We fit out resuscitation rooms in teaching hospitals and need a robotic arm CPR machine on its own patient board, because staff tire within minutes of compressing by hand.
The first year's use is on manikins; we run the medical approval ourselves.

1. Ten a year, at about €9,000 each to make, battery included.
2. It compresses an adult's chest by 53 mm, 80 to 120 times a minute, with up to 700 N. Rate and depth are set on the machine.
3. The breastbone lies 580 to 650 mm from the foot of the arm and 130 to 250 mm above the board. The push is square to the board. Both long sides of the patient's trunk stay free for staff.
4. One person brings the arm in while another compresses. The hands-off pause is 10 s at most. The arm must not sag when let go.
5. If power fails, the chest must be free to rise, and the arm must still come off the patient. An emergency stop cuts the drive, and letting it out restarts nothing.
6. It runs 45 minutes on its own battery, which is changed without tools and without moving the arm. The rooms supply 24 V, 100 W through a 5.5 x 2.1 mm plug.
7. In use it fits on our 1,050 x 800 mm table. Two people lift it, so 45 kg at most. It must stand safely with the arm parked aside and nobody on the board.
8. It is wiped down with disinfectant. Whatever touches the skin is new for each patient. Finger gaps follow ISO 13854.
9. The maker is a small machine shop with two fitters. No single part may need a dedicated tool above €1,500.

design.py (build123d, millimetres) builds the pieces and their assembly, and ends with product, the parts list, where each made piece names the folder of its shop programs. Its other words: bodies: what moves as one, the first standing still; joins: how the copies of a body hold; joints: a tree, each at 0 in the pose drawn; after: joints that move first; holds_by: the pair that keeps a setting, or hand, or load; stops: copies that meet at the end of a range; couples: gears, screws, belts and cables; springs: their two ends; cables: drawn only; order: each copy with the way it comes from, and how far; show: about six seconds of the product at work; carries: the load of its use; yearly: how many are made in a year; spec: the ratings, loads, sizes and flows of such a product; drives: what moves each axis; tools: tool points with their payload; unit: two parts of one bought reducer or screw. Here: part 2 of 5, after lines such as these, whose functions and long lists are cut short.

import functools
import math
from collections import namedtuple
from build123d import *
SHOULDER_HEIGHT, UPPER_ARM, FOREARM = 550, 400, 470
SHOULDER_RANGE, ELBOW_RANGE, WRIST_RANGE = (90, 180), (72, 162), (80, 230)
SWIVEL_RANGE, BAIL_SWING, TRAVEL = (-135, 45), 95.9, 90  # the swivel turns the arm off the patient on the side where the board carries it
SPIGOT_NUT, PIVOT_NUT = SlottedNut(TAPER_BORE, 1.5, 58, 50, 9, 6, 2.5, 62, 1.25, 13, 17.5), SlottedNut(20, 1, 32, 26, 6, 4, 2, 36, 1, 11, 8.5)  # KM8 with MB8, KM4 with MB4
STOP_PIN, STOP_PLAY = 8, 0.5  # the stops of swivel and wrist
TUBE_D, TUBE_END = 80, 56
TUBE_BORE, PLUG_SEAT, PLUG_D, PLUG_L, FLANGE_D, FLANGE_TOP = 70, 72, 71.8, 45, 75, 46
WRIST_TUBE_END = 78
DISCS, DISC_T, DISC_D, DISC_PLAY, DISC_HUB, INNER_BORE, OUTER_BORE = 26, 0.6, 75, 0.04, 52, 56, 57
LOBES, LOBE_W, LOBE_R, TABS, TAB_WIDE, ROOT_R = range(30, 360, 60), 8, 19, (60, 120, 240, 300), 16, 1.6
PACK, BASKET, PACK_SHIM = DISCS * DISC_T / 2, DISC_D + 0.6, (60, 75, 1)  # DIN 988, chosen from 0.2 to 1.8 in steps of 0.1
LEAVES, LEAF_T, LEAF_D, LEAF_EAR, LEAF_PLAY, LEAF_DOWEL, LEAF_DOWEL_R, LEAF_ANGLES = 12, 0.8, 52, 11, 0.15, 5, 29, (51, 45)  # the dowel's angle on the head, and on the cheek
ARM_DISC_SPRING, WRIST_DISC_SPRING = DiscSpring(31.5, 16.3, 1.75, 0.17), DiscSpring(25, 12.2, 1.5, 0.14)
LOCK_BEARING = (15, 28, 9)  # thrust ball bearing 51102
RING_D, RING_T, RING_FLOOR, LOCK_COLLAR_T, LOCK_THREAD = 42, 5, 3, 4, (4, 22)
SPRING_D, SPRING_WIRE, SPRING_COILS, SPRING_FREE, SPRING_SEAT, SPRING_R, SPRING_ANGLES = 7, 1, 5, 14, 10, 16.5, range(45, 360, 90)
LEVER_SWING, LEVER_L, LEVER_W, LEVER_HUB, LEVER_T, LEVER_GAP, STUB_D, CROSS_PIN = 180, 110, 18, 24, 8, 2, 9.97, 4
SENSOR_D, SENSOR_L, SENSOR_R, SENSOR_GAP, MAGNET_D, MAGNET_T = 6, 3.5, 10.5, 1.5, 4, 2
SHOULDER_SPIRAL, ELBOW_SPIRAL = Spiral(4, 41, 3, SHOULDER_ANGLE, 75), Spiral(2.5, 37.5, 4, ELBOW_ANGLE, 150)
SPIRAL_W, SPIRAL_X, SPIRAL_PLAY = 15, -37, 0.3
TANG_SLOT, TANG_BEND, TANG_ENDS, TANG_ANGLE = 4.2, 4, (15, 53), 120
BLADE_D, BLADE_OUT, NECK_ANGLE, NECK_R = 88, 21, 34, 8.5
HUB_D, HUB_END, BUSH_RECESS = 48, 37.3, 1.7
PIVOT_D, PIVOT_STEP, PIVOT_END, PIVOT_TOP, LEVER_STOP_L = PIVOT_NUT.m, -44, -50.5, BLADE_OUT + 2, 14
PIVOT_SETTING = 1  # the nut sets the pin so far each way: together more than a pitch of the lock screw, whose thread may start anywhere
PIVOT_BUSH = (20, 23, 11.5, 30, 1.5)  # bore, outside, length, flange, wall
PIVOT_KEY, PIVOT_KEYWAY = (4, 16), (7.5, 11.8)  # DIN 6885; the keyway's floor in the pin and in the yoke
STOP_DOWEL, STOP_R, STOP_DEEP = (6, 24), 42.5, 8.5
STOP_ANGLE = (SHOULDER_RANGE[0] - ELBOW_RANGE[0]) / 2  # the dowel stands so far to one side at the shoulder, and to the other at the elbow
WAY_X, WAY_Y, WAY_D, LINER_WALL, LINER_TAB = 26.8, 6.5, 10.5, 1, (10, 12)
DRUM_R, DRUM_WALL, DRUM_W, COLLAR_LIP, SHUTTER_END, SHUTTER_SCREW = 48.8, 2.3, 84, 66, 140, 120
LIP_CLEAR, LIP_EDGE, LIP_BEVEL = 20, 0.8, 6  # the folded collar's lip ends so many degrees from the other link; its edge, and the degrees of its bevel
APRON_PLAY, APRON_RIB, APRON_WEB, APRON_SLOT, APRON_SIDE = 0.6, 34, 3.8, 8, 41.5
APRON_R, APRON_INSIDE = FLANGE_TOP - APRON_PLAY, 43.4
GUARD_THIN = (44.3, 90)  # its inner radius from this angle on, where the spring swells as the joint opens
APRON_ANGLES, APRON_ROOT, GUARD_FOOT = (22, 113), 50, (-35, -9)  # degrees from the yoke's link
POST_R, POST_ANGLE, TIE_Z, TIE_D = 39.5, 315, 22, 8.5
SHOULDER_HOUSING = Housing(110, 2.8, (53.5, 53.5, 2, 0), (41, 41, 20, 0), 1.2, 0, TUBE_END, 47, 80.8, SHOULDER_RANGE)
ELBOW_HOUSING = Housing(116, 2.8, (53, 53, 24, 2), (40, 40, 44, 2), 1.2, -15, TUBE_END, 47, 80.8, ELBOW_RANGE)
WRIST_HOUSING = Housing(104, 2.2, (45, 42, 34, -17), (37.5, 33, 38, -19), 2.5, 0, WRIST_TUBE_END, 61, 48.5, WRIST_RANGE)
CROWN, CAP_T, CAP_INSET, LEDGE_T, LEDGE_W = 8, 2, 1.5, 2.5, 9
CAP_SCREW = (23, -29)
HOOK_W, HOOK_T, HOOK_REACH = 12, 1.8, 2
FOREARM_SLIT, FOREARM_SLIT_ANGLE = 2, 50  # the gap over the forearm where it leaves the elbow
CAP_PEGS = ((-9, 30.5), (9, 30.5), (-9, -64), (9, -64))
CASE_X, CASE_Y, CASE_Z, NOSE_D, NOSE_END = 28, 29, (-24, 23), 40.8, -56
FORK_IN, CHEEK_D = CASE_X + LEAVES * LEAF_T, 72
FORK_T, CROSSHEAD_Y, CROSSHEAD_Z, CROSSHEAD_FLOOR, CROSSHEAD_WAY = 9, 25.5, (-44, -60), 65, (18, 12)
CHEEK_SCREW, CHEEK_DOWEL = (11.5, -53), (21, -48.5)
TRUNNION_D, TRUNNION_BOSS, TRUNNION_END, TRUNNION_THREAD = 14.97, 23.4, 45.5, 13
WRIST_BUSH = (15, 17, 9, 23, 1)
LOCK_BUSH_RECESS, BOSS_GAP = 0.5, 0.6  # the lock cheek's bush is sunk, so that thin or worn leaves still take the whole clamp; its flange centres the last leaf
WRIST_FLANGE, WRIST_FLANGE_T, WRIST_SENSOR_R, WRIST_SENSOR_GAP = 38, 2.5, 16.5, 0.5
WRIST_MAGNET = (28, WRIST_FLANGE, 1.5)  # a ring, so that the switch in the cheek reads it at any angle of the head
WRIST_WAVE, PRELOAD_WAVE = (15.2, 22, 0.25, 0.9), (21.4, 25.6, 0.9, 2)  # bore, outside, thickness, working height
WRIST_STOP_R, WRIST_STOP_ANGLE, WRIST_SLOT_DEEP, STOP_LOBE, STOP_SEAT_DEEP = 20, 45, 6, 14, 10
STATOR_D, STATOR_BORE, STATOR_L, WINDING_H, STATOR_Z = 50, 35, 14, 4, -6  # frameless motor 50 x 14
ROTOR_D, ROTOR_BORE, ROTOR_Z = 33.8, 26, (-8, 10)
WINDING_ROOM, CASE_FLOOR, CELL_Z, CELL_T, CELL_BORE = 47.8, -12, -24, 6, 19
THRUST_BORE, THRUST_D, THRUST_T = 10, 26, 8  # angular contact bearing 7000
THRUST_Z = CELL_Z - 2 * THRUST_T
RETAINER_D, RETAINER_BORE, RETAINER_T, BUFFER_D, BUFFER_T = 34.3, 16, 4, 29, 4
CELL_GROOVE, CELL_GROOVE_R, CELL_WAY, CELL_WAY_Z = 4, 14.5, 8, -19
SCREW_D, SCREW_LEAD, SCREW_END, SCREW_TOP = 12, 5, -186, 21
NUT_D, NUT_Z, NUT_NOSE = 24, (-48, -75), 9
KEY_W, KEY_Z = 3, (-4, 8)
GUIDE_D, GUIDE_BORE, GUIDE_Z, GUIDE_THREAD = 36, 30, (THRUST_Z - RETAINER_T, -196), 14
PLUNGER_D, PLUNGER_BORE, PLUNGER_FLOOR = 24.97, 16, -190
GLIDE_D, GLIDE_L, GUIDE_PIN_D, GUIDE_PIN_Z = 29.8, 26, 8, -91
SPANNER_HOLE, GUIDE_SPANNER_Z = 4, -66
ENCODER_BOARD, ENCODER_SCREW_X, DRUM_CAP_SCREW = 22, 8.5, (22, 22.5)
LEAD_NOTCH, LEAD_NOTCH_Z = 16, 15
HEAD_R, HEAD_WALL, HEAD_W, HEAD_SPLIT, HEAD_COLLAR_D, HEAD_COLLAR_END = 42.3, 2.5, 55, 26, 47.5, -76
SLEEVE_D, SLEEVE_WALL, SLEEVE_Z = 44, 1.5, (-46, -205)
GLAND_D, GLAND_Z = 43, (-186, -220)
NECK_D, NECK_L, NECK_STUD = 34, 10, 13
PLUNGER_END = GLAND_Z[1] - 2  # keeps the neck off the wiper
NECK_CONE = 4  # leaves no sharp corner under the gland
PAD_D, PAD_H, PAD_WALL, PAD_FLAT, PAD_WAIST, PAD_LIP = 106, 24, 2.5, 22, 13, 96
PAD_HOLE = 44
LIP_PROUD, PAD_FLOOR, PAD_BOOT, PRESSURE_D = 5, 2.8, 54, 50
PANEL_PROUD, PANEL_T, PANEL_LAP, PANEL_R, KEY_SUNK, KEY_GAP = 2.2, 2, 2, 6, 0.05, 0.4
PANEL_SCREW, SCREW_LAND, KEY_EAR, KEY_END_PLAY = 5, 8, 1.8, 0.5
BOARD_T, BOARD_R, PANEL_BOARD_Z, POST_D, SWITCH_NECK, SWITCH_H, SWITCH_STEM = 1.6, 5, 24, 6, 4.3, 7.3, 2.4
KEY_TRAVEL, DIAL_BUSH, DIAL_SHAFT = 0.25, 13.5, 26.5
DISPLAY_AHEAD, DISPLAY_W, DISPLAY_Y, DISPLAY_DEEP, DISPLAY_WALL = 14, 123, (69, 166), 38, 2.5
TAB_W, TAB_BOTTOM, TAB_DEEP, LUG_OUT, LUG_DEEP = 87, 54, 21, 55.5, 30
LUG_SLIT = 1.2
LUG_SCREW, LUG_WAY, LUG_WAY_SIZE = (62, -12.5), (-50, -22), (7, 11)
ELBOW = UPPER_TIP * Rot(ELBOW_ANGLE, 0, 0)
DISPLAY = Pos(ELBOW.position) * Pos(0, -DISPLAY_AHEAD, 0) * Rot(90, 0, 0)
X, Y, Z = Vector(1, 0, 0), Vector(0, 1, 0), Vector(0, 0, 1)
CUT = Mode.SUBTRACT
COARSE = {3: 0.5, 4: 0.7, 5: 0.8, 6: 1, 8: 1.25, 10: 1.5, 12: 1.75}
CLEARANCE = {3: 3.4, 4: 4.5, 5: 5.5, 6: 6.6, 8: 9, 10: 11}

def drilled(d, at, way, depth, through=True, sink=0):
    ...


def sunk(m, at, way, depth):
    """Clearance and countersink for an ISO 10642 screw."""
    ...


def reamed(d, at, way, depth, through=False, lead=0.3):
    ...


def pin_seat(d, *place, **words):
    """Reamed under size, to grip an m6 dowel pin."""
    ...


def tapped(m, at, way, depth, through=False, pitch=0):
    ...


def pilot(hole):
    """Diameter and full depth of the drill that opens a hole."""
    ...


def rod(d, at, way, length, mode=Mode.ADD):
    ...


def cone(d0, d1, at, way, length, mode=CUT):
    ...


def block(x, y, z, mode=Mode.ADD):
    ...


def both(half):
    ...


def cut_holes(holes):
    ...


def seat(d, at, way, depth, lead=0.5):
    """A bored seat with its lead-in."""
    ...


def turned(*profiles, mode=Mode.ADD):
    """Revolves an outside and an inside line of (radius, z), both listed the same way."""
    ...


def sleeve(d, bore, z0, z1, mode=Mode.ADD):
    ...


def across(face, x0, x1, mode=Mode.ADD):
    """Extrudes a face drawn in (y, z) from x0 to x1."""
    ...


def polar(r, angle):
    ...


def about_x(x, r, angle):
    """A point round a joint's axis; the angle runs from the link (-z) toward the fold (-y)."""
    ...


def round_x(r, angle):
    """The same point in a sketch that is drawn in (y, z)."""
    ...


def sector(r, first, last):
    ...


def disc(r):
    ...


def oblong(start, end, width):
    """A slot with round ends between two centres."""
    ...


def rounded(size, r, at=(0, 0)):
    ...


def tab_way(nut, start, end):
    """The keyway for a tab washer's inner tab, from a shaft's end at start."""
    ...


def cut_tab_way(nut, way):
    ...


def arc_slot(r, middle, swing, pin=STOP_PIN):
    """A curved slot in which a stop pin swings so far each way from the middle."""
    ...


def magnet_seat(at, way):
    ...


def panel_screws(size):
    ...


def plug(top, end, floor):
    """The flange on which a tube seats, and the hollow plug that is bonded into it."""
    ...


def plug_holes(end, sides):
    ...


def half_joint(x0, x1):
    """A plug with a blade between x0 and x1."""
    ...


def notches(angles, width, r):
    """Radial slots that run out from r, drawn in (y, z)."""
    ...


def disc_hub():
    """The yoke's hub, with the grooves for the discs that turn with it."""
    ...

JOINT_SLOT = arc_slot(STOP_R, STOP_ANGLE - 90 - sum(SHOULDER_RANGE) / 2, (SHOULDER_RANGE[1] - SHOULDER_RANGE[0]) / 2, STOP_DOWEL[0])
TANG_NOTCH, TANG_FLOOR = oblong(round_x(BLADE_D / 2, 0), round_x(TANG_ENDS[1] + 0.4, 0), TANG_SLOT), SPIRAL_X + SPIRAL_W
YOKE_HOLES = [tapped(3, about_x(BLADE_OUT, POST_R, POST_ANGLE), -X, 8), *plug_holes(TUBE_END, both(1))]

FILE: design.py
def make_yoke():
    with BuildPart() as yoke:
        half_joint(PACK, BLADE_OUT)
        across(disc_hub(), DISC_T - PACK, PACK)
        seat(PIVOT_D, (DISC_T - PACK, 0, 0), X, BLADE_OUT + PACK)
        block((-PACK, BLADE_OUT), (0, PIVOT_KEYWAY[1]), both(PIVOT_KEY[0] / 2), CUT)
        across(JOINT_SLOT, PACK, PACK + STOP_DEEP, CUT)
        across(TANG_NOTCH, -FLANGE_D, TANG_FLOOR, CUT)
        for angle in SPRING_ANGLES:
            rod(SPRING_D + 0.5, about_x(BLADE_OUT, SPRING_R, angle), -X, SPRING_SEAT, CUT)
        cut_holes(YOKE_HOLES)
    return yoke.part


def spring_hub():
    """The tongue's hub, round which the balance spring's first coil lies, with the slot for its tang."""
    with BuildSketch() as hub:
        Circle(HUB_D / 2)
        add(notches([0], TANG_SLOT, TANG_ENDS[0]), mode=CUT)
        split(bisect_by=Plane.YZ)
        fillet(hub.vertices().sort_by(Axis.Y)[0], TANG_BEND)
        mirror(about=Plane.YZ)
    return hub.sketch.rotate(Axis.Z, -TANG_ANGLE)


def basket():
    """The room in the tongue for the discs and their tabs."""
    with BuildSketch() as room:
        Circle(BASKET / 2)
        add(notches(TABS, TAB_WIDE, OUTER_BORE / 2))
    return room.sketch


SHUTTER_WAY, SHUTTER_X = about_x(0, 1, SHUTTER_SCREW), -(PACK + BLADE_OUT) / 2
STOP_DOWEL_X, BASKET_FLOOR = PACK + STOP_DEEP - 0.5 - STOP_DOWEL[1], -PACK - PACK_SHIM[2]
TONGUE_HOLES = [*[pin_seat(STOP_DOWEL[0], about_x(PACK - DISC_T, STOP_R, a), -X, PACK - DISC_T - STOP_DOWEL_X) for a in both(STOP_ANGLE)],
                tapped(4, about_x(SHUTTER_X, BLADE_D / 2, SHUTTER_SCREW), -SHUTTER_WAY, 9), *plug_holes(TUBE_END, [-1])]


def make_tongue():
    """It floats on the pin and rests on the discs, so the joint has no end play to set."""
    with BuildPart() as tongue:
        half_joint(-BLADE_OUT, PACK - DISC_T)
        across(basket(), BASKET_FLOOR, PACK, CUT)
        across(spring_hub(), -HUB_END, -BLADE_OUT)
        rod(PIVOT_BUSH[3] + 1, (-PACK, 0, 0), -X, BUSH_RECESS, CUT)
        seat(PIVOT_BUSH[1], (-PACK - BUSH_RECESS, 0, 0), -X, HUB_END, 1)
        seat(PIVOT_BUSH[1], (-HUB_END, 0, 0), X, 2, 1)
        cut_holes(TONGUE_HOLES)
    return tongue.part


# ---------------------------------------------------------------- locks and balance springs; a piece's x, y, z are the joint's y, z, x
def inner_disc_outline():
    """The flanks of its lobes centre it; their round roots lie outside the hub."""
    with BuildSketch() as outline:
        Circle(INNER_BORE / 2)
        add(notches(LOBES, LOBE_W - DISC_PLAY, LOBE_R + 0.3), mode=CUT)
        fillet(outline.vertices().filter_by(lambda v: math.hypot(v.X, v.Y) > DISC_HUB / 2), ROOT_R)
    with BuildSketch() as ring:
        Circle(DISC_D / 2)
        add(outline.sketch, mode=CUT)
    return ring.sketch


def outer_disc_outline():
    """A round relief at the root of each tab clears the basket's corner."""
    aside = (TAB_WIDE - DISC_PLAY) / 2 + ROOT_R
    root = math.sqrt((DISC_D / 2) ** 2 - aside ** 2)
    with BuildSketch() as outline:
        add(notches(TABS, TAB_WIDE + ROOT_R, OUTER_BORE / 2))
        Circle(BLADE_D / 2 - 0.5, mode=Mode.INTERSECT)
        Circle(DISC_D / 2)
        for angle in TABS:
            for y in both(aside):
                add(oblong((y, -root), (y, -BLADE_D / 2), 2 * ROOT_R).rotate(Axis.Z, -angle), mode=CUT)
        Circle(OUTER_BORE / 2, mode=CUT)
    return outline.sketch


def leaf_outline():
    """A ring with one ear, which points along the link."""
    ear = round_x(LEAF_DOWEL_R, 0)
    with BuildSketch() as outline:
        Circle(LEAF_D / 2)
        add(oblong((0, 0), ear, LEAF_EAR))
        fillet(outline.vertices().filter_by_position(Axis.Y, -LEAF_D / 2, -1), 3)
        Circle(TRUNNION_BOSS / 2 + 0.1, mode=CUT)
        with Locations(ear):
            Circle((LEAF_DOWEL + LEAF_PLAY) / 2, mode=CUT)
    return outline.sketch


def make_plate(outline, thickness):
    with BuildPart() as plate:
        extrude(outline, thickness, dir=Z)
    return plate.part


def make_inner_disc():
    return make_plate(inner_disc_outline(), DISC_T)


def make_outer_disc():
    return make_plate(outer_disc_outline(), DISC_T)


def make_head_leaf():
    return make_plate(leaf_outline(), LEAF_T)


def make_cheek_leaf():
    return make_plate(leaf_outline(), LEAF_T)


PIVOT_SHOULDER, PIVOT_R = -HUB_END - PIVOT_BUSH[4], PIVOT_D / 2 - 0.015
PIVOT_OUTSIDE = [(PIVOT_R - 0.7, PIVOT_END), (PIVOT_R, PIVOT_END + 0.7), (PIVOT_R, PIVOT_TOP - 0.5), (PIVOT_R - 0.5, PIVOT_TOP)]
PIVOT_NUT_THREAD = (PIVOT_END, PIVOT_SHOULDER + PIVOT_SETTING)
PIVOT_TAB_WAY = tab_way(PIVOT_NUT, *PIVOT_NUT_THREAD)
PIVOT_THREAD = tapped(12, (0, 0, PIVOT_TOP), -Z, PIVOT_TOP - LOCK_THREAD[0] + 3)
PIVOT_BORE, KEY_END = pilot(PIVOT_THREAD)[0], BLADE_OUT - 0.2 - PIVOT_SETTING - PIVOT_KEY[1]
PIVOT_KEY_SLOT = Plane.YZ * oblong((0, KEY_END + PIVOT_KEY[0] / 2), (0, PIVOT_TOP + 3), PIVOT_KEY[0])


def make_pivot_pin():
    """It slides in the yoke on a key, and the lock screw draws its nut against the tongue. The step in its end is the lever's stop, both ways."""
    with BuildPart() as pin:
        turned(PIVOT_OUTSIDE, [(PIVOT_BORE / 2, PIVOT_END), (PIVOT_BORE / 2, PIVOT_TOP)])
        rod(PIVOT_THREAD.d, PIVOT_THREAD.at, -Z, PIVOT_THREAD.depth, CUT)
        block((-CROSS_PIN / 2, PIVOT_D), both(PIVOT_D), (PIVOT_END, PIVOT_STEP), CUT)
        extrude(Pos(PIVOT_KEYWAY[0], 0, 0) * PIVOT_KEY_SLOT, PIVOT_D, dir=X, mode=CUT)
        cut_tab_way(PIVOT_NUT, PIVOT_TAB_WAY)
    return pin.part


RING_OUTSIDE = [(RING_D / 2, 0), (RING_D / 2, RING_T - 0.5), (RING_D / 2 - 0.5, RING_T)]
RING_INSIDE = [(PIVOT_D / 2 + 0.05, 0), (PIVOT_D / 2 + 0.05, RING_FLOOR), (ARM_DISC_SPRING.d / 2 + 0.25, RING_FLOOR), (ARM_DISC_SPRING.d / 2 + 0.25, RING_T)]


def make_lock_ring():
    """The seat of the disc springs. It lies on the yoke while the lever is shut, and rides on the lock springs while it is open."""
    with BuildPart() as ring:
        turned(RING_OUTSIDE, RING_INSIDE)
    return ring.part


def make_lock_spring():
    with BuildPart() as spring:
        sleeve(SPRING_D, SPRING_D - 2 * SPRING_WIRE, 0, SPRING_SEAT)
    return spring.part


DISC_SPRING_X = [BLADE_OUT + RING_FLOOR + k * ARM_DISC_SPRING.t for k in range(2)]
LOCK_BEARING_X = DISC_SPRING_X[1] + ARM_DISC_SPRING.t + ARM_DISC_SPRING.cone
LOCK_COLLAR = [LOCK_BEARING_X + LOCK_BEARING[2] + t for t in (0, LOCK_COLLAR_T)]
LOCK_RELIEF, LEVER_STOP_X = (LOCK_THREAD[1], LOCK_THREAD[1] + 3, 9.4), PIVOT_STEP - CROSS_PIN
LOCK_MAGNET = Vector(*round_x(SENSOR_R, POST_ANGLE), LOCK_COLLAR[1])
# Each lever lies on the far side of its housing: at the shoulder on the screw's head, at the elbow on its tail.
SHOULDER_LEVER_X, ELBOW_LEVER_X = SHOULDER_HOUSING.width / 2 + LEVER_GAP, -ELBOW_HOUSING.width / 2 - LEVER_GAP - LEVER_T
WRIST_LEVER_X = WRIST_HOUSING.width / 2 + LEVER_GAP


def lock_screw_shank(lever):
    """From the tail to the collar's rim."""
    tail, r, shank, rim = min(lever, PIVOT_END - 1), STUB_D / 2, LOCK_BEARING[0] / 2 - 0.015, LOCK_BEARING[1] / 2
    return [(r - 0.5, tail), (r, tail + 0.5), (r, LOCK_THREAD[0]), (6, LOCK_THREAD[0] + 1), (6, LOCK_RELIEF[1]), (shank - 0.5, LOCK_RELIEF[1]), (shank, LOCK_RELIEF[1] + 0.5),
            (shank, LOCK_COLLAR[0]), (rim, LOCK_COLLAR[0])]


def lever_stub(rim, z, lever):
    """From a collar's rim at z to the end of the lever's seat."""
    return [(rim, z), (STUB_D / 2, z), (STUB_D / 2, lever + LEVER_T - 0.5), (STUB_D / 2 - 0.5, lever + LEVER_T)]


def lock_screw_head(lever):
    rim = LOCK_BEARING[1] / 2
    return lever_stub(rim, LOCK_COLLAR[1], lever) if lever > 0 else [(rim, LOCK_COLLAR[1])]


def cross_holes(*heights):
    return [pin_seat(CROSS_PIN, (0, -STUB_D / 2, z), Y, STUB_D, through=True, lead=0) for z in heights]


def make_lock_screw(lever):
    with BuildPart() as screw:
        turned(lock_screw_shank(lever) + lock_screw_head(lever))
        sleeve(LOCK_BEARING[0], LOCK_RELIEF[2], *LOCK_RELIEF[:2], CUT)
        cut_holes(cross_holes(LEVER_STOP_X, lever + LEVER_T / 2))
        magnet_seat(LOCK_MAGNET, -Z)
    return screw.part


def make_shoulder_lock_screw():
    return make_lock_screw(SHOULDER_LEVER_X)


def make_elbow_lock_screw():
    return make_lock_screw(ELBOW_LEVER_X)


WRIST_FLANGE_X = FORK_IN + FORK_T + WRIST_DISC_SPRING.t + WRIST_DISC_SPRING.cone
WRIST_THREAD, WRIST_RELIEF = TRUNNION_END - TRUNNION_THREAD + 2, (TRUNNION_END - 1.7, TRUNNION_END + 0.8, 6.2)
WRIST_SCREW_SHANK = [(3.2, WRIST_THREAD), (4, WRIST_THREAD + 0.8), (4, WRIST_RELIEF[1]), (6, WRIST_RELIEF[1]), (6, WRIST_FLANGE_X),
                     (WRIST_MAGNET[0] / 2 - 0.1, WRIST_FLANGE_X), *[(r, WRIST_FLANGE_X + WRIST_MAGNET[2]) for r in (WRIST_MAGNET[0] / 2 - 0.1, WRIST_FLANGE / 2)]]
WRIST_SCREW_HEAD = lever_stub(WRIST_FLANGE / 2, WRIST_FLANGE_X + WRIST_FLANGE_T, WRIST_LEVER_X)


def make_wrist_lock_screw():
    """It draws the head by its trunnion toward the lock cheek. The ring magnet on its flange nears the lock switch as the disc spring is squeezed."""
    with BuildPart() as screw:
        turned(WRIST_SCREW_SHANK + WRIST_SCREW_HEAD)
        sleeve(12, WRIST_RELIEF[2], *WRIST_RELIEF[:2], CUT)
        cut_holes(cross_holes(WRIST_LEVER_X + LEVER_T / 2))
    return screw.part


def lever_outline():
    with BuildSketch() as outline:
        Circle(LEVER_HUB / 2)
        add(oblong((0, 0), (LEVER_L, 0), LEVER_W))
        fillet(outline.vertices().filter_by_position(Axis.X, 1, LEVER_HUB / 2), 12)
    return outline.sketch


LEVER_HOLES = [reamed(10, (0, 0, LEVER_T), -Z, LEVER_T, through=True), reamed(CROSS_PIN, (0, -LEVER_HUB / 2, LEVER_T / 2), Y, LEVER_HUB, through=True, lead=0)]


def make_lever():
    with BuildPart() as lever:
        extrude(lever_outline(), LEVER_T, dir=Z)
        chamfer(lever.edges().group_by(Axis.Z)[0] + lever.edges().group_by(Axis.Z)[-1], 1)
        cut_holes(LEVER_HOLES)
    return lever.part


def spiral_path(spiral):
    """From the outer tang's end inward: the start, the first straight, the bends as (degrees anticlockwise, radius), and the last straight."""
    bend, aside, inner = TANG_BEND + spiral.t / 2, TANG_BEND + TANG_SLOT / 2, (HUB_D + spiral.t) / 2 + SPIRAL_PLAY
    lead_out, lead_in = [math.degrees(math.asin(aside / r)) for r in (spiral.r + bend, inner - bend)]
    half_turns = [(180, spiral.r + (inner - spiral.r) * k / (2 * spiral.steps)) for k in range(2 * spiral.steps)]
    on_hub = -(lead_out + lead_in + TANG_ANGLE + spiral.joint) % 360
    first, last = TANG_ENDS[1] - polar(spiral.r + bend, lead_out)[0], polar(inner - bend, lead_in)[0] - TANG_ENDS[0]
    return (aside - bend, -TANG_ENDS[1]), first, [(lead_out - 90, bend), *half_turns, (on_hub, inner), (90 + lead_in, bend)], last


def make_spiral(spiral):
    start, first, bends, last = spiral_path(spiral)
    with BuildPart() as spring:
        with BuildLine() as path:
            edge = Line(start, (start[0], start[1] + first))
            for angle, r in bends:
                edge = JernArc(edge @ 1, edge % 1, r, angle)
            Line(edge @ 1, edge @ 1 + (edge % 1) * last)
        with BuildSketch(Plane.XZ.offset(-start[1])):
            with Locations((start[0], 0)):
                Rectangle(spiral.t, SPIRAL_W)
        sweep(path=path.wire())
    return spring.part


def make_shoulder_spring():
    return make_spiral(SHOULDER_SPIRAL)


def make_elbow_spring():
    return make_spiral(ELBOW_SPIRAL)


# ---------------------------------------------------------------- joint covers
def make_collar(folded, skirt):
    """Carries the link's round into the housing, as far as skirt on the fold side. Its lip rides there over apron and guard; the bevel lifts a finger off them."""
    lip, inside = folded - LIP_CLEAR, DRUM_R - DRUM_WALL
    with BuildPart() as collar:
        rod(TUBE_D, (0, 0, 0), -Z, TUBE_END)
        across(sector(2 * TUBE_D, -skirt, COLLAR_LIP), *both(DRUM_W), Mode.INTERSECT)
        across(disc(DRUM_R), *both(DRUM_W / 2))
        across(disc(inside), *both(DRUM_W), CUT)
        rod(FLANGE_D + 0.3, (0, 0, 0), -Z, TUBE_END, CUT)
        across(sector(2 * TUBE_D, -lip, COLLAR_LIP), *both(DRUM_W), Mode.INTERSECT)
        with BuildSketch() as bevel:
            Polygon(round_x(inside + LIP_EDGE, -lip), round_x(DRUM_R + 0.1, LIP_BEVEL - lip), round_x(DRUM_R + 1, -lip), align=None)
        across(bevel.sketch, *both(DRUM_W), CUT)
        across(sector(2 * TUBE_D, -180, NECK_ANGLE + 5 - folded), -PACK - 1, BLADE_OUT + 1, CUT)  # clears the yoke's neck; here the blades close the slot
    return collar.part


def make_shoulder_collar():
    return make_collar(SHOULDER_RANGE[0], SHOULDER_RANGE[0] - LIP_CLEAR)


def make_elbow_collar():
    return make_collar(ELBOW_RANGE[0], ELBOW_RANGE[0] / 2 - 0.7)


def apron_band(inside, first=APRON_ANGLES[0], last=APRON_ANGLES[1], outside=APRON_R):
    with BuildSketch() as band:
        Circle(outside)
        Circle(inside, mode=CUT)
        add(sector(TUBE_D, first, last), mode=Mode.INTERSECT)
    return band.sketch


def make_apron():
    """Lies on the yoke's rim and face under the collar's lip, and keeps fingers from the cables over the joint's whole range."""
    with BuildPart() as apron:
        across(apron_band(BLADE_D / 2 + 0.05), PACK, BLADE_OUT)
        across(apron_band(APRON_INSIDE), BLADE_OUT, APRON_SIDE)
        across(apron_band(APRON_RIB), BLADE_OUT, WAY_X)
        across(apron_band(APRON_RIB), APRON_SIDE - APRON_WEB, APRON_SIDE)
        across(apron_band(APRON_RIB, last=APRON_ROOT), BLADE_OUT, APRON_SIDE)
        across(sector(TUBE_D, 0, 43.6), 0, BLADE_OUT, CUT)  # clears the yoke's neck
        across(sector(TUBE_D, ELBOW_RANGE[0], 180), 0, STOP_DOWEL_X + STOP_DOWEL[1] + APRON_PLAY, CUT)  # clears the stop dowel
        across(sector(TUBE_D, APRON_ROOT, 180), *[WAY_X + x for x in both(APRON_SLOT / 2)], CUT)  # the cables swing in this slot
    return apron.part


def make_spring_guard():
    """Does the same over the balance spring. Its web passes beside the spring, round the pivot nut, to a foot on the yoke's flange."""
    web = (-APRON_SIDE, APRON_WEB - APRON_SIDE)
    with BuildPart() as guard:
        across(apron_band(BLADE_D / 2 + APRON_PLAY, *GUARD_FOOT, DRUM_R), web[0], PACK)
        across(apron_band(APRON_INSIDE, last=GUARD_THIN[1]), web[0], SPIRAL_X + SPIRAL_W)
        across(apron_band(GUARD_THIN[0]), web[0], SPIRAL_X + SPIRAL_W)
        across(apron_band(HUB_D / 2 + 1, GUARD_FOOT[0]), *web)
        block(both(TUBE_D), both(TUBE_D), (-TUBE_D, -FLANGE_TOP), CUT)
    return guard.part


SHUTTER_SEAT = about_x(SHUTTER_X, DRUM_R - 0.3, SHUTTER_SCREW)


def make_shutter():
    with BuildPart() as shutter:
        across(disc(DRUM_R), *both(DRUM_W / 2))
        across(disc(DRUM_R - DRUM_WALL), *both(DRUM_W), CUT)
        across(disc(DRUM_R - 1) - disc(BLADE_D / 2), -BLADE_OUT + 0.5, -PACK - 0.5)  # saddle on the tongue's rim
        across(sector(2 * TUBE_D, COLLAR_LIP + 0.3, SHUTTER_END), *both(DRUM_W), Mode.INTERSECT)
        cut_holes([sunk(4, SHUTTER_SEAT, -SHUTTER_WAY, 5)])
    return shutter.part


def oval(housing, x, inset=0):
    """The housing's outline at x: two round ends joined by bowed flanks, which draw in toward the side faces."""
    crown = min(abs(x) / (housing.width / 2), 1) ** CROWN
    top, bottom, apart, middle = [a + (b - a) * crown for a, b in zip(housing.full, housing.face)]
    big = top + housing.bow * apart
    a, b = big - top, big - bottom
    along = (a * a - b * b + apart * apart) / (2 * apart)
    upper, lower = Vector(0, middle + apart / 2), Vector(0, middle - apart / 2)
    centre = upper - Vector(math.sqrt(a * a - along * along), along)
    p, q = [centre + (c - centre).normalized() * (big - inset) for c in (upper, lower)]
    flank = centre + ((p + q) / 2 - centre).normalized() * (big - inset)
    flip = lambda v: Vector(-v.X, v.Y)
    with BuildSketch() as outline:
        with BuildLine():
            ThreePointArc(q, flank, p)
            ThreePointArc(p, upper + Vector(0, top - inset), flip(p))
            ThreePointArc(flip(p), flip(flank), flip(q))
            ThreePointArc(flip(q), lower - Vector(0, bottom - inset), q)
        make_face()
    return outline.sketch.rotate(Axis.Z, housing.tilt)


@functools.cache
def barrel(housing, hollow=False):
    half = housing.width / 2 - (CAP_T + LEDGE_T) * hollow
    stations = [half * math.sin(math.radians(a)) / math.sin(math.radians(70)) for a in range(-70, 71, 10)]
    with BuildPart() as body:
        loft([Plane.YZ.offset(x) * oval(housing, abs(x) * (1.02 if hollow else 1), housing.wall * hollow).face() for x in stations])
    return body.part


def lugs():
    """The two lugs on the elbow on which the display stands."""
    with BuildPart() as pair:
        for side in both(1):
            block((side * (TAB_W / 2 + LUG_SLIT), side * LUG_OUT), (TAB_BOTTOM - 8, DISPLAY_Y[0] - LUG_SLIT), (-LUG_DEEP, -0.5))
        fillet(pair.edges().filter_by(Axis.X).group_by(Axis.Y)[-1], 2)
    return ELBOW.inverse() * DISPLAY * pair.part


@functools.cache
def shell(housing):
    """A whole housing, before it is parted."""
    face, reach = housing.width / 2, 2 * TUBE_D
    with BuildPart() as body:
        add(barrel(housing))
        rod(TUBE_D, (0, 0, -housing.end), Z, housing.end - 20)
        if housing is ELBOW_HOUSING:
            add(lugs())
        add(barrel(housing, True), mode=CUT)
        rod(TUBE_D - 0.4, (0, 0, -housing.end), Z, housing.end - housing.sleeve)
        rod(FLANGE_D + 0.1, (0, 0, -housing.end), Z, housing.end - 20, CUT)
        rod(TUBE_D + 0.6, (0, 0, -housing.end), -Z, 30, CUT)
        for angle in housing.swing:
            rod(housing.slot, (0, 0, 0), about_x(0, 1, angle), reach, CUT)
        across(sector(reach, *housing.swing), *both(housing.slot / 2), CUT)
        for side in both(1):
            across(oval(housing, face, CAP_INSET), *sorted((side * (face - CAP_T), side * reach)), CUT)
            across(oval(housing, face, LEDGE_W + 3 * (housing is WRIST_HOUSING)), *sorted((side * (face - CAP_T - LEDGE_T - 0.5), side * reach)), CUT)
    return body.part


def ties(housing):
    return [(x, z) for x in both(housing.width / 2 - CAP_T - LEDGE_T - TIE_D / 2 + 0.5) for z in both(TIE_Z)]


TIE_SEAT, POST_SEAT, TAPPING_PILOT = 4, 4, {2.2: 1.7, 2.9: 2.3}
SENSOR_SEAT, SENSOR_BOSS = about_x(LOCK_COLLAR[1] + SENSOR_GAP, SENSOR_R, POST_ANGLE), (9.5, 5)


def make_shell(housing, side, screwed_from):
    """One half of the shoulder or elbow housing; side 1 is screwed to the yoke, and four ties draw the halves together."""
    with BuildPart() as bosses:
        for x, z in ties(housing):
            rod(TIE_D, (x, 0, z), Y * side, TUBE_D)
        if side > 0:
            rod(TIE_D, about_x(BLADE_OUT, POST_R, POST_ANGLE), X, housing.width / 2 - CAP_T - BLADE_OUT - 0.3)
            holder = oblong((SENSOR_SEAT.Y, SENSOR_SEAT.Z), (SENSOR_SEAT.Y, 1 - TIE_Z), SENSOR_BOSS[0])  # holds the lock switch over the screw's magnet
            across(holder, SENSOR_SEAT.X, SENSOR_SEAT.X + SENSOR_BOSS[1])
            rod(SENSOR_D + 0.2, SENSOR_SEAT, X, SENSOR_BOSS[1], CUT)
        add(barrel(housing._replace(wall=1), True), mode=Mode.INTERSECT)
    with BuildPart() as half:
        add(shell(housing))
        block(both(TUBE_D), (0, -side * 2 * TUBE_D), both(2 * TUBE_D), CUT)
        add(bosses.part)
        for x, z in ties(housing):
            if side == screwed_from:
                rod(3.3, (x, 0, z), Y * side, TIE_SEAT, CUT)
                rod(6, (x, side * TIE_SEAT, z), Y * side, TUBE_D, CUT)
            else:
                rod(TAPPING_PILOT[2.9], (x, 0, z), Y * side, 12, CUT)
        if side > 0:
            rod(CLEARANCE[3], about_x(BLADE_OUT, POST_R, POST_ANGLE), X, POST_SEAT, CUT)
            rod(6, about_x(BLADE_OUT + POST_SEAT, POST_R, POST_ANGLE), X, housing.width / 2, CUT)
        if housing is ELBOW_HOUSING and side > 0:
            add(display_seat(), mode=CUT)
            add(forearm_slit(), mode=CUT)
        elif housing is ELBOW_HOUSING:
            block(both(housing.slot / 2 + 0.1), both(TUBE_D), (0, TUBE_D), CUT)  # lets the shell pass the upper arm
    return half.part


def forearm_slit():
    with BuildPart() as slit:
        sleeve(TUBE_D + 2 * FOREARM_SLIT, TUBE_D + 0.2, -TUBE_END - 20, -30)
        block(both(polar(TUBE_D / 2, FOREARM_SLIT_ANGLE)[1]), (0, TUBE_D), both(TUBE_D), Mode.INTERSECT)
    return slit.part


def lug_way(y, mode):
    """Lets the display cable's plug through."""
    extrude(Plane.XZ.offset(-y) * rounded(LUG_WAY_SIZE, 1.5, LUG_WAY), DISPLAY_Y[0] + DISPLAY_WALL - y, dir=Y, mode=mode)


def display_seat():
    """Room in the elbow housing for the display's tab, its screws and its cable."""
    with BuildPart() as room:
        block(both(TAB_W / 2 + LUG_SLIT), (TAB_BOTTOM, DISPLAY_Y[1]), (-TAB_DEEP - 0.4, 0.4))
        for side in both(1):
            rod(3.3, (0, *LUG_SCREW), X * side, LUG_OUT)
            rod(6, (side * (LUG_OUT - 5), *LUG_SCREW), X * side, 10)
        lug_way(TAB_BOTTOM - 10, Mode.ADD)
    return ELBOW.inverse() * DISPLAY * room.part


def make_shoulder_front_shell():
    return make_shell(SHOULDER_HOUSING, -1, 1)


def make_shoulder_back_shell():
    return make_shell(SHOULDER_HOUSING, 1, 1)


def make_elbow_lower_shell():
    return make_shell(ELBOW_HOUSING, -1, -1)


def make_elbow_upper_shell():
    return make_shell(ELBOW_HOUSING, 1, -1)


def make_cap(housing, gap):
    with BuildPart() as cap:
        across(oval(housing._replace(tilt=0), housing.width / 2, CAP_INSET + gap), housing.width / 2 - CAP_T, housing.width / 2)
        chamfer(cap.edges().group_by(Axis.X)[-1], 0.5)
    return cap.part


def make_hooked_cap(housing, lever=False):
    """One hook lies behind the ledge of each shell, so the cap is free once the shells are parted."""
    back, middle = housing.width / 2 - CAP_T, housing.face[3]
    edge = oval(housing._replace(tilt=0), housing.width / 2, LEDGE_W).bounding_box().max.X
    lip, high = (back - LEDGE_T - 0.2 - HOOK_T, back - LEDGE_T - 0.2), (middle - HOOK_W / 2, middle + HOOK_W / 2)
    with BuildPart() as cap:
        add(make_cap(housing, 0.6))
        for side in both(1):
            block((lip[0], back), (side * (edge - 1 - HOOK_T), side * (edge - 1)), high)
            block(lip, (side * (edge - 1), side * (edge + HOOK_REACH)), high)
        if lever:
            rod(STUB_D + 4 * HOOK_REACH + 1, (back, 0, 0), X, CAP_T, CUT)  # lets the cap be hooked in over the lock screw
    return cap.part


def make_shoulder_cap():
    return make_hooked_cap(SHOULDER_HOUSING)


def make_elbow_cap():
    return make_hooked_cap(ELBOW_HOUSING)


def make_shoulder_lever_cap():
    return make_hooked_cap(SHOULDER_HOUSING, True)


def make_elbow_lever_cap():
    return make_hooked_cap(ELBOW_HOUSING, True)


PEG_D, PEG_HOLE, PEG_SLOT = 3, 3.2, 1  # the holes at the forearm's end are slots so much longer, along the seam


def make_wrist_shell(side):
    with BuildPart() as half:
        add(shell(WRIST_HOUSING))
        block(both(TUBE_D), (0, -side * 2 * TUBE_D), both(2 * TUBE_D), CUT)
        with BuildSketch() as holes:
            with Locations(*CAP_PEGS[:2]):
                Circle(PEG_HOLE / 2)
            with Locations(*CAP_PEGS[2:]):
                SlotCenterToCenter(PEG_SLOT, PEG_HOLE, rotation=90)
        for end in both(1):
            across(holes.sketch, *sorted((end * (FORK_IN + FORK_T - 1), end * WRIST_HOUSING.width / 2)), CUT)
        rod(8, (-TUBE_D, *CAP_SCREW), X, 2 * TUBE_D, CUT)
    return half.part


def make_wrist_upper_shell():
    return make_wrist_shell(1)


def make_wrist_lower_shell():
    return make_wrist_shell(-1)


def wrist_cap():
    """Its pegs tie the two shells, and its screw draws it to the cheek."""
    face = WRIST_HOUSING.width / 2
    with BuildPart() as cap:
        add(make_cap(WRIST_HOUSING, 0.3))
        for y, z in CAP_PEGS:
            rod(PEG_D, (face - CAP_T, y, z), -X, LEDGE_T - 0.2)
        rod(6.5, (face - CAP_T, *CAP_SCREW), -X, face - CAP_T - FORK_IN - FORK_T)
        cut_holes([sunk(3, (face, *CAP_SCREW), -X, face - FORK_IN - FORK_T)])
    return cap.part


def make_right_wrist_cap():
    """Its boss covers the lock screw's flange and keeps the screw in"""
    back, room = WRIST_HOUSING.width / 2 - CAP_T, WRIST_FLANGE_X + WRIST_FLANGE_T + COARSE[8] * LEVER_SWING / 360 + 0.3
    with BuildPart() as cap:
        add(wrist_cap())
        rod(WRIST_FLANGE + 6, X * back, X, WRIST_LEVER_X - 0.6 - back)
        rod(WRIST_FLANGE + 2, X * back, X, room - back, CUT)
        rod(STUB_D + 1, X * back, X, LEVER_T, CUT)
    return cap.part


def make_left_wrist_cap():
    with BuildPart() as cap:
        add(mirror(wrist_cap(), Plane.YZ, mode=Mode.PRIVATE))
    return cap.part


# ---------------------------------------------------------------- wrist fork
def pair(y, z):
    return [(-y, z), (y, z)]


CROSSHEAD_WAYS = [oblong((side * (WAY_X + CROSSHEAD_WAY[1] - CROSSHEAD_WAY[0]), 0), (side * WAY_X, 0), CROSSHEAD_WAY[1]) for side in both(1)]

CROSSHEAD_HOLES = [*plug_holes(WRIST_TUBE_END, [-1]),
                   *[tapped(5, (side * FORK_IN, *p), X * -side, 10) for side in both(1) for p in pair(*CHEEK_SCREW)],
                   *[pin_seat(5, (side * FORK_IN, *p), X * -side, 8) for side in both(1) for p in pair(*CHEEK_DOWEL)]]
CROSSHEAD_NOTCH = 12


def make_crosshead():
    with BuildPart() as crosshead:
        plug(-CROSSHEAD_Z[1], WRIST_TUBE_END, CROSSHEAD_FLOOR)
        block(both(FORK_IN), both(CROSSHEAD_Y), CROSSHEAD_Z)
        for side, way in zip(both(1), CROSSHEAD_WAYS):
            extrude(Plane.XY.offset(-CROSSHEAD_FLOOR) * way, CROSSHEAD_FLOOR, dir=Z, mode=CUT)
            block((side * WAY_X, side * FORK_IN), both(CROSSHEAD_WAY[1] / 2), (CROSSHEAD_Z[0] - CROSSHEAD_NOTCH, CROSSHEAD_Z[0]), CUT)
        cut_holes(CROSSHEAD_HOLES)
    return crosshead.part


def cheek_outline():
    r, tail = CHEEK_D / 2, CROSSHEAD_Z[1]
    corner = Vector(CROSSHEAD_Y - 2, tail)
    tangent = polar(r, math.degrees(math.atan2(corner.Y, corner.X) + math.acos(r / corner.length)))
    with BuildSketch() as outline:
        with BuildLine():
            Polyline((-tangent[0], tangent[1]), (-corner.X, tail), corner, tangent)
            ThreePointArc(tangent, (0, r), (-tangent[0], tangent[1]))
        make_face()
        fillet(outline.vertices().group_by(Axis.Y)[0], 8)
    return outline.sketch


def cheek_holes(side):
    inner, outer = side * FORK_IN, side * (FORK_IN + FORK_T)
    return [*[sunk(5, (outer, *p), X * -side, FORK_T) for p in pair(*CHEEK_SCREW)], *[reamed(5.02, (inner, *p), X * side, FORK_T, through=True) for p in pair(*CHEEK_DOWEL)],
            tapped(3, (inner, *CAP_SCREW), X * side, FORK_T, through=True)]


def cheek(side, recess=0):
    across(cheek_outline(), *sorted((side * FORK_IN, side * (FORK_IN + FORK_T))))
    if recess:
        rod(WRIST_BUSH[3] + 1, (side * FORK_IN, 0, 0), X * side, recess, CUT)
    seat(WRIST_BUSH[1], (side * (FORK_IN + recess), 0, 0), X * side, FORK_T)


CHEEK_LEAF_DOWEL, WRIST_SENSOR = about_x(FORK_IN, LEAF_DOWEL_R, LEAF_ANGLES[1]), about_x(WRIST_FLANGE_X - WRIST_SENSOR_GAP, WRIST_SENSOR_R, 0)
LOCK_CHEEK_HOLES = [*cheek_holes(1), pin_seat(LEAF_DOWEL, CHEEK_LEAF_DOWEL, X, FORK_T, through=True), drilled(SENSOR_D + 0.1, about_x(FORK_IN, WRIST_SENSOR_R, 0), X, FORK_T)]
LEAD_GROOVE = (4, 4, 52)  # width, depth, end


def make_lock_cheek():
    width, deep, end = LEAD_GROOVE
    with BuildPart() as plate:
        cheek(1, LOCK_BUSH_RECESS)
        across(oblong(round_x(WRIST_SENSOR_R, 0), round_x(end, 0), width), FORK_IN, FORK_IN + deep, CUT)
        cut_holes(LOCK_CHEEK_HOLES)
    return plate.part


WRIST_SLOT = arc_slot(WRIST_STOP_R, -90 - WRIST_STOP_ANGLE - sum(WRIST_RANGE) / 2, (WRIST_RANGE[1] - WRIST_RANGE[0]) / 2)
STOP_CHEEK_HOLES = cheek_holes(-1)


def make_stop_cheek():
    with BuildPart() as plate:
        cheek(-1)
        across(WRIST_SLOT, -FORK_IN - WRIST_SLOT_DEEP, -FORK_IN, CUT)
        cut_holes(STOP_CHEEK_HOLES)
    return plate.part


# ---------------------------------------------------------------- drive head
TRUNNION_STEPS = (FORK_IN - WRIST_BUSH[4] - WRIST_WAVE[3], FORK_IN + LOCK_BUSH_RECESS - WRIST_BUSH[4] - BOSS_GAP)  # left, right: the head floats between the wave washer and the leaves
NOSE_THREAD, NOSE_CORE, FINE = (NOSE_END, GUIDE_Z[0] - 1), 34.5, 1.5
DRUM_CAP_SCREWS, DRUM_SCREW_Z = [(side * DRUM_CAP_SCREW[0], side * DRUM_CAP_SCREW[1]) for side in both(1)], -17
CELL_LEAD_Z = CELL_Z + CELL_T / 2
HEAD_LEAF_DOWEL, WRIST_STOP = about_x(CASE_X, LEAF_DOWEL_R, LEAF_ANGLES[0]), about_x(-TRUNNION_STEPS[0], WRIST_STOP_R, WRIST_STOP_ANGLE)
CASE_HOLES = [pin_seat(LEAF_DOWEL, HEAD_LEAF_DOWEL, -X, FORK_T), tapped(8, X * TRUNNION_END, -X, TRUNNION_THREAD), pin_seat(STOP_PIN, WRIST_STOP, X, STOP_SEAT_DEEP),
              drilled(CELL_WAY, (-CASE_X, 0, CELL_WAY_Z), X, CASE_X - THRUST_D / 2 + 1.5, through=False),
              *[tapped(3, (*p, CASE_Z[1]), -Z, 7) for p in DRUM_CAP_SCREWS], tapped(3, (0, CASE_Y, DRUM_SCREW_Z), -Y, 7)]


def stop_lobe():
    """Widens the left trunnion's boss, so that the stop pin is held right up to the cheek."""
    slope = math.degrees(math.acos((TRUNNION_BOSS - STOP_LOBE) / 2 / WRIST_STOP_R))
    pin = Vector(WRIST_STOP.Y, WRIST_STOP.Z)
    rim = lambda centre, d, turn: centre + Vector(*round_x(d / 2, WRIST_STOP_ANGLE + turn))
    with BuildSketch() as lobe:
        with BuildLine():
            for centre, d, middle in ((pin, STOP_LOBE, 0), (Vector(), TRUNNION_BOSS, 180)):
                ThreePointArc(*[rim(centre, d, turn) for turn in (-slope, middle, slope)])
            for turn in both(slope):
                Line(rim(pin, STOP_LOBE, turn), rim(Vector(), TRUNNION_BOSS, turn))
        make_face()
    return lobe.sketch


def make_motor_case():
    with BuildPart() as case:
        block(both(CASE_X), both(CASE_Y), CASE_Z)
        rod(NOSE_D, (0, 0, NOSE_END), Z, CASE_Z[0] - NOSE_END)
        rod(TRUNNION_BOSS, X * CASE_X, X, TRUNNION_STEPS[1] - CASE_X)
        across(stop_lobe(), -TRUNNION_STEPS[0], -CASE_X)
        for way in (X, -X):
            rod(TRUNNION_D, way * CASE_X, way, TRUNNION_END - CASE_X - 0.5)
            cone(TRUNNION_D, TRUNNION_D - 1, way * (TRUNNION_END - 0.5), way, 0.5, Mode.ADD)
        seat(STATOR_D + 0.05, (0, 0, CASE_Z[1]), -Z, CASE_Z[1] - STATOR_Z)
        rod(WINDING_ROOM, (0, 0, STATOR_Z), -Z, STATOR_Z - CASE_FLOOR, CUT)
        rod(CELL_BORE, (0, 0, 0), -Z, -NOSE_END, CUT)
        seat(THRUST_D, (0, 0, THRUST_Z), Z, 2 * THRUST_T + CELL_T)
        rod(CELL_GROOVE, (-CELL_GROOVE_R, 0, THRUST_Z), Z, CELL_WAY_Z - THRUST_Z, CUT)  # the load cell's lead slides up this groove
        rod(NOSE_CORE, (0, 0, NOSE_END), Z, THRUST_Z - NOSE_END, CUT)
        rod(GUIDE_D, (0, 0, NOSE_END), Z, NOSE_THREAD[1] - NOSE_END, CUT)
        block((-CASE_X, 0), both(LEAD_NOTCH / 2), (LEAD_NOTCH_Z, CASE_Z[1]), CUT)
        cut_holes(CASE_HOLES)
    return case.part


HUB_OUTSIDE = [(6.7, CELL_Z), (7, CELL_Z + 0.3), (7, ROTOR_Z[0] - 2), (14.5, ROTOR_Z[0] - 2), (14.5, ROTOR_Z[0]), (ROTOR_BORE / 2 - 0.015, ROTOR_Z[0]), (ROTOR_BORE / 2 - 0.015, ROTOR_Z[1] - 0.5), (ROTOR_BORE / 2 - 0.515, ROTOR_Z[1])]
HUB_KEYWAY = 6.4


def make_rotor_hub():
    with BuildPart() as hub:
        turned(HUB_OUTSIDE, [(THRUST_BORE / 2, CELL_Z), (THRUST_BORE / 2, ROTOR_Z[1])])
        block((0, HUB_KEYWAY), both(KEY_W / 2), (CELL_Z, ROTOR_Z[1]), CUT)
    return hub.part


RETAINER_INSIDE = [(RETAINER_BORE / 2, GUIDE_Z[0]), (RETAINER_BORE / 2, THRUST_Z - PRELOAD_WAVE[3]), (THRUST_D / 2 + 0.2, THRUST_Z - PRELOAD_WAVE[3]), (THRUST_D / 2 + 0.2, THRUST_Z)]


def make_retainer():
    """The guide tube clamps its rim to the case; the wave spring in its recess preloads bearings and load cell."""
    with BuildPart() as ring:
        turned([(RETAINER_D / 2, GUIDE_Z[0]), (RETAINER_D / 2, THRUST_Z)], RETAINER_INSIDE)
    return ring.part


GUIDE_PILOT = 34
GUIDE_OUTSIDE = [(GUIDE_D / 2 - 1, GUIDE_Z[1]), (GUIDE_D / 2, GUIDE_Z[1] + 1), (GUIDE_D / 2, GUIDE_Z[0] - 4), (GUIDE_PILOT / 2, GUIDE_Z[0] - 3), (GUIDE_PILOT / 2, GUIDE_Z[0])]
GUIDE_INSIDE = [(GUIDE_BORE / 2 + 0.5, GUIDE_Z[1]), (GUIDE_BORE / 2, GUIDE_Z[1] + 0.5), (GUIDE_BORE / 2, GUIDE_Z[0])]
GUIDE_SLOT = rounded((TRAVEL + GUIDE_PIN_D + 2, GUIDE_PIN_D + 0.15), GUIDE_PIN_D / 2, (GUIDE_PIN_Z - TRAVEL / 2, 0))
GUIDE_HOLES = [drilled(SPANNER_HOLE, (GUIDE_D / 2, 0, GUIDE_SPANNER_Z), -X, (GUIDE_D - GUIDE_BORE) / 2)]  # for a pin spanner, as in gland and neck


def make_guide_tube():
    with BuildPart() as tube:
        turned(GUIDE_OUTSIDE, GUIDE_INSIDE)
        extrude(Plane.ZX * GUIDE_SLOT, GUIDE_D, dir=Y, mode=CUT)
        cut_holes(GUIDE_HOLES)
    return tube.part


def make_piston_tube():
    with BuildPart() as tube:
        sleeve(SLEEVE_D, SLEEVE_D - 2 * SLEEVE_WALL, SLEEVE_Z[1], SLEEVE_Z[0])
    return tube.part


PLUNGER_BUSH, WIPER = (25, 28, 20), (25, 32, 4)
GLAND_RELIEF = (GUIDE_Z[1], GUIDE_Z[1] + 3, 36.4)
GLAND_OUTSIDE = [(GLAND_D / 2 - 1.5, GLAND_Z[1]), (GLAND_D / 2, GLAND_Z[1] + 1.5), (GLAND_D / 2, SLEEVE_Z[1]), (NOSE_D / 2, SLEEVE_Z[1]), (NOSE_D / 2, GLAND_Z[0] - 0.5), (NOSE_D / 2 - 0.5, GLAND_Z[0])]
GLAND_INSIDE = [(WIPER[1] / 2, GLAND_Z[1]), (WIPER[1] / 2, GLAND_Z[1] + WIPER[2]), (PLUNGER_BUSH[1] / 2, GLAND_Z[1] + WIPER[2]), (PLUNGER_BUSH[1] / 2, GUIDE_Z[1] - 0.5),
                (PLUNGER_BUSH[1] / 2 + 0.5, GUIDE_Z[1]), (GUIDE_D / 2, GUIDE_Z[1]), (GUIDE_D / 2, GLAND_Z[0])]
GLAND_HOLES = [drilled(SPANNER_HOLE, (0, GLAND_D / 2, (SLEEVE_Z[1] + GLAND_Z[1]) / 2 + 2), -Y, SPANNER_HOLE, through=False)]


def make_gland():
    with BuildPart() as gland:
        turned(GLAND_OUTSIDE, GLAND_INSIDE)
        sleeve(GLAND_RELIEF[2], GUIDE_D - 1, *GLAND_RELIEF[:2], CUT)
        cut_holes(GLAND_HOLES)
    return gland.part


PLUNGER_OUTSIDE = [(PLUNGER_D / 2 - 0.5, PLUNGER_END), (PLUNGER_D / 2, PLUNGER_END + 1), (PLUNGER_D / 2, NUT_Z[1] - 0.5), (PLUNGER_D / 2 - 0.5, NUT_Z[1])]
PLUNGER_HOLES = [drilled(PLUNGER_BORE, (0, 0, NUT_Z[1]), -Z, NUT_Z[1] - PLUNGER_FLOOR, through=False), tapped(20, (0, 0, NUT_Z[1]), -Z, NUT_NOSE + 1, pitch=1),
                 tapped(10, (0, 0, PLUNGER_END), Z, NECK_STUD + 2.5), reamed(GUIDE_PIN_D, (0, PLUNGER_D / 2, GUIDE_PIN_Z), -Y, (PLUNGER_D - PLUNGER_BORE) / 2 + 1.5, through=True, lead=0)]


def make_plunger():
    with BuildPart() as plunger:
        turned(PLUNGER_OUTSIDE)
        cut_holes(PLUNGER_HOLES)
    return plunger.part


GLIDE_Z = (GUIDE_Z[1] + TRAVEL, GUIDE_Z[1] + TRAVEL + GLIDE_L)
GLIDE_OUTSIDE = [(GLIDE_D / 2 - 0.3, GLIDE_Z[0]), (GLIDE_D / 2, GLIDE_Z[0] + 0.3), (GLIDE_D / 2, GLIDE_Z[1] - 0.5), (GLIDE_D / 2 - 0.5, GLIDE_Z[1])]
GLIDE_BORE = 25.05
GLIDE_HOLES = [drilled(GUIDE_PIN_D + 0.1, (0, GLIDE_D / 2, GUIDE_PIN_Z), -Y, 4)]


def make_glide_ring():
    with BuildPart() as ring:
        turned(GLIDE_OUTSIDE, [(GLIDE_BORE / 2, z) for z in GLIDE_Z])
        cut_holes(GLIDE_HOLES)
    return ring.part


GUIDE_PIN_OUTSIDE = [(GUIDE_PIN_D / 2 - 0.3, 0), (GUIDE_PIN_D / 2 + 0.02, 0.6), (GUIDE_PIN_D / 2 + 0.02, 9.2), (GUIDE_PIN_D / 2 - 0.3, 9.5)]


def make_guide_pin():
    with BuildPart() as pin:
        turned(GUIDE_PIN_OUTSIDE)
    return pin.part


NECK_RELIEF = (2.5, 7.8)
NECK_ENDS = {end: [(r, end * z) for r, z in ((NECK_D / 2, NECK_L / 2 - edge), (NECK_D / 2 - edge, NECK_L / 2), (5, NECK_L / 2), (5, NECK_L / 2 + NECK_STUD - 1), (4, NECK_L / 2 + NECK_STUD))]
             for end, edge in ((-1, 0.5), (1, NECK_CONE))}
NECK_HOLES = [drilled(SPANNER_HOLE, (0, NECK_D / 2, -1.5), -Y, 5, through=False)]


def make_neck():
    with BuildPart() as neck:
        turned(NECK_ENDS[-1][::-1] + NECK_ENDS[1])
        for side in both(1):
            sleeve(12, NECK_RELIEF[1], *sorted((side * NECK_L / 2, side * (NECK_L / 2 + NECK_RELIEF[0]))), CUT)
        cut_holes(NECK_HOLES)
    return neck.part


PAD_FACE, PAD_SQUEEZE = LIP_PROUD - PAD_H, 0.5
PRESSURE_FACE = PAD_FACE + PAD_FLOOR
PRESSURE_OUTSIDE = [(PRESSURE_D / 2 - 3, PRESSURE_FACE), (PRESSURE_D / 2, PRESSURE_FACE + 3), (PRESSURE_D / 2, -7), (PAD_HOLE / 2, -4), (PAD_HOLE / 2, 0)]
PRESSURE_HOLES = [tapped(10, (0, 0, 0), -Z, -PRESSURE_FACE, through=True)]


def make_pressure_plate():
    with BuildPart() as plate:
        turned(PRESSURE_OUTSIDE)
        cut_holes(PRESSURE_HOLES)
    return plate.part


def pad_line(inset):
    """The pad's skin from its top over the dome to its lip; inset gives the inner skin."""
    brow, waist = polar(6 - inset, 68), (PAD_D / 2 - inset, -PAD_WAIST)
    shoulder = (PAD_D / 2 - 6 + brow[0], -PAD_WAIST + brow[1])
    with BuildLine() as line:
        Line((0, -inset), (PAD_FLAT, -inset))
        TangentArc((PAD_FLAT, -inset), shoulder, tangent=(1, 0))
        RadiusArc(shoulder, waist, 6 - inset)
        TangentArc(waist, (PAD_LIP / 2 - 1.25 * inset, -PAD_H), tangent=(0, -1))
    return line.wire()


def plate_pocket():
    with BuildPart() as pocket:
        turned([(r - PAD_SQUEEZE, z) for r, z in PRESSURE_OUTSIDE])
    return pocket.part


def make_suction_pad():
    """It is stretched over the plate, new for each patient. Its closed floor cushions and insulates, and its lip lands first."""
    outside, inside = pad_line(0), pad_line(PAD_WALL)
    with BuildPart() as pad:
        with BuildSketch(Plane.XZ):
            with BuildLine():
                add([outside, inside])
                Line(outside @ 0, inside @ 0)
                Line(outside @ 1, inside @ 1)
            make_face()
        revolve(axis=Axis.Z)
        cone(PAD_BOOT, PAD_BOOT - 1, (0, 0, -2), -Z, -2 - PAD_FACE, Mode.ADD)
        fillet(pad.edges().filter_by(GeomType.CIRCLE).filter_by_position(Axis.Z, PAD_FACE - 0.1, PAD_FACE + 0.1), 4)
        add(plate_pocket(), mode=CUT)
    return pad.part


def make_wrist_drum():
    """Closes the wrist's slot, and holds the piston tube in its collar."""
    with BuildPart() as drum:
        across(disc(HEAD_R), *both(HEAD_W / 2))
        rod(HEAD_COLLAR_D, (0, 0, 0), -Z, -HEAD_COLLAR_END)
        across(disc(HEAD_R - HEAD_WALL), *both(HEAD_W), CUT)
        rod(SLEEVE_D + 1, (0, 0, CASE_Z[0]), -Z, 17)
        rod(9, (0, CASE_Y, DRUM_SCREW_Z), Y, 6.5)
        block(both(HEAD_W), both(HEAD_W), (HEAD_SPLIT, HEAD_W), CUT)
        rod(NOSE_D + 0.4, (0, 0, 0), -Z, -HEAD_COLLAR_END, CUT)
        seat(SLEEVE_D + 0.3, (0, 0, HEAD_COLLAR_END), Z, SLEEVE_Z[0] - HEAD_COLLAR_END, 0.4)
        rod(CLEARANCE[3], (0, CASE_Y, DRUM_SCREW_Z), Y, 20, CUT)
        rod(6, (0, CASE_Y + 3, DRUM_SCREW_Z), Y, 20, CUT)
    return drum.part


ENCODER_Z, DRUM_CAP_SEAT = SCREW_TOP + 4.5, 4


def make_drum_cap():
    with BuildPart() as cap:
        across(disc(HEAD_R) - disc(HEAD_R - HEAD_WALL), *both(HEAD_W / 2))
        block(both(HEAD_W), both(HEAD_W), (-HEAD_W, HEAD_SPLIT + 0.3), CUT)
        for place in DRUM_CAP_SCREWS:
            rod(8.5, (*place, CASE_Z[1]), Z, 20)
        for x in both(ENCODER_SCREW_X):
            rod(5, (x, 0, ENCODER_Z + BOARD_T), Z, 16)
            rod(TAPPING_PILOT[2.2], (x, 0, ENCODER_Z + BOARD_T), Z, 7, CUT)
        across(disc(HEAD_R), *both(HEAD_W / 2), Mode.INTERSECT)
        for place in DRUM_CAP_SCREWS:
            rod(CLEARANCE[3], (*place, CASE_Z[1]), Z, DRUM_CAP_SEAT, CUT)
            rod(6, (*place, CASE_Z[1] + DRUM_CAP_SEAT), Z, 20, CUT)
    return cap.part


# ---------------------------------------------------------------- panels and keys
def along_link(r, mode):
    rod(2 * r, (0, -FOREARM / 2, 0), Y, FOREARM, mode)


def window_cover(size, proud, longer):
    """A skin that laps a tube's window, with a plug that locates it."""
    with BuildPart() as skin:
        extrude(rounded((size[0] + 2 * PANEL_LAP, size[1] + 2 * (PANEL_LAP + longer)), PANEL_R + PANEL_LAP), TUBE_D)
        along_link(TUBE_D / 2, CUT)
        extrude(rounded((size[0] - 0.4, size[1] - 0.4), PANEL_R), TUBE_D)
        along_link(TUBE_D / 2 - PANEL_T, CUT)
        along_link(TUBE_D / 2 + proud, Mode.INTERSECT)
    return skin.part


PANEL_SCREW_Z, DIAL_SEAL_Z = TUBE_D / 2 + PANEL_PROUD - 0.15, PANEL_BOARD_Z + DIAL_BUSH + 1


def panel_blank(size, posts):
    """A cover that two screws hold, with the posts of its board."""
    add(window_cover(size, PANEL_PROUD, SCREW_LAND))
    cut_holes([sunk(3, (0, y, PANEL_SCREW_Z), -Z, 3) for y in panel_screws(size)])
    for place in posts:
        rod(POST_D, (*place, PANEL_BOARD_Z), Z, TUBE_D / 2 - 1 - PANEL_BOARD_Z)
        rod(TAPPING_PILOT[2.2], (*place, PANEL_BOARD_Z), Z, 8, CUT)
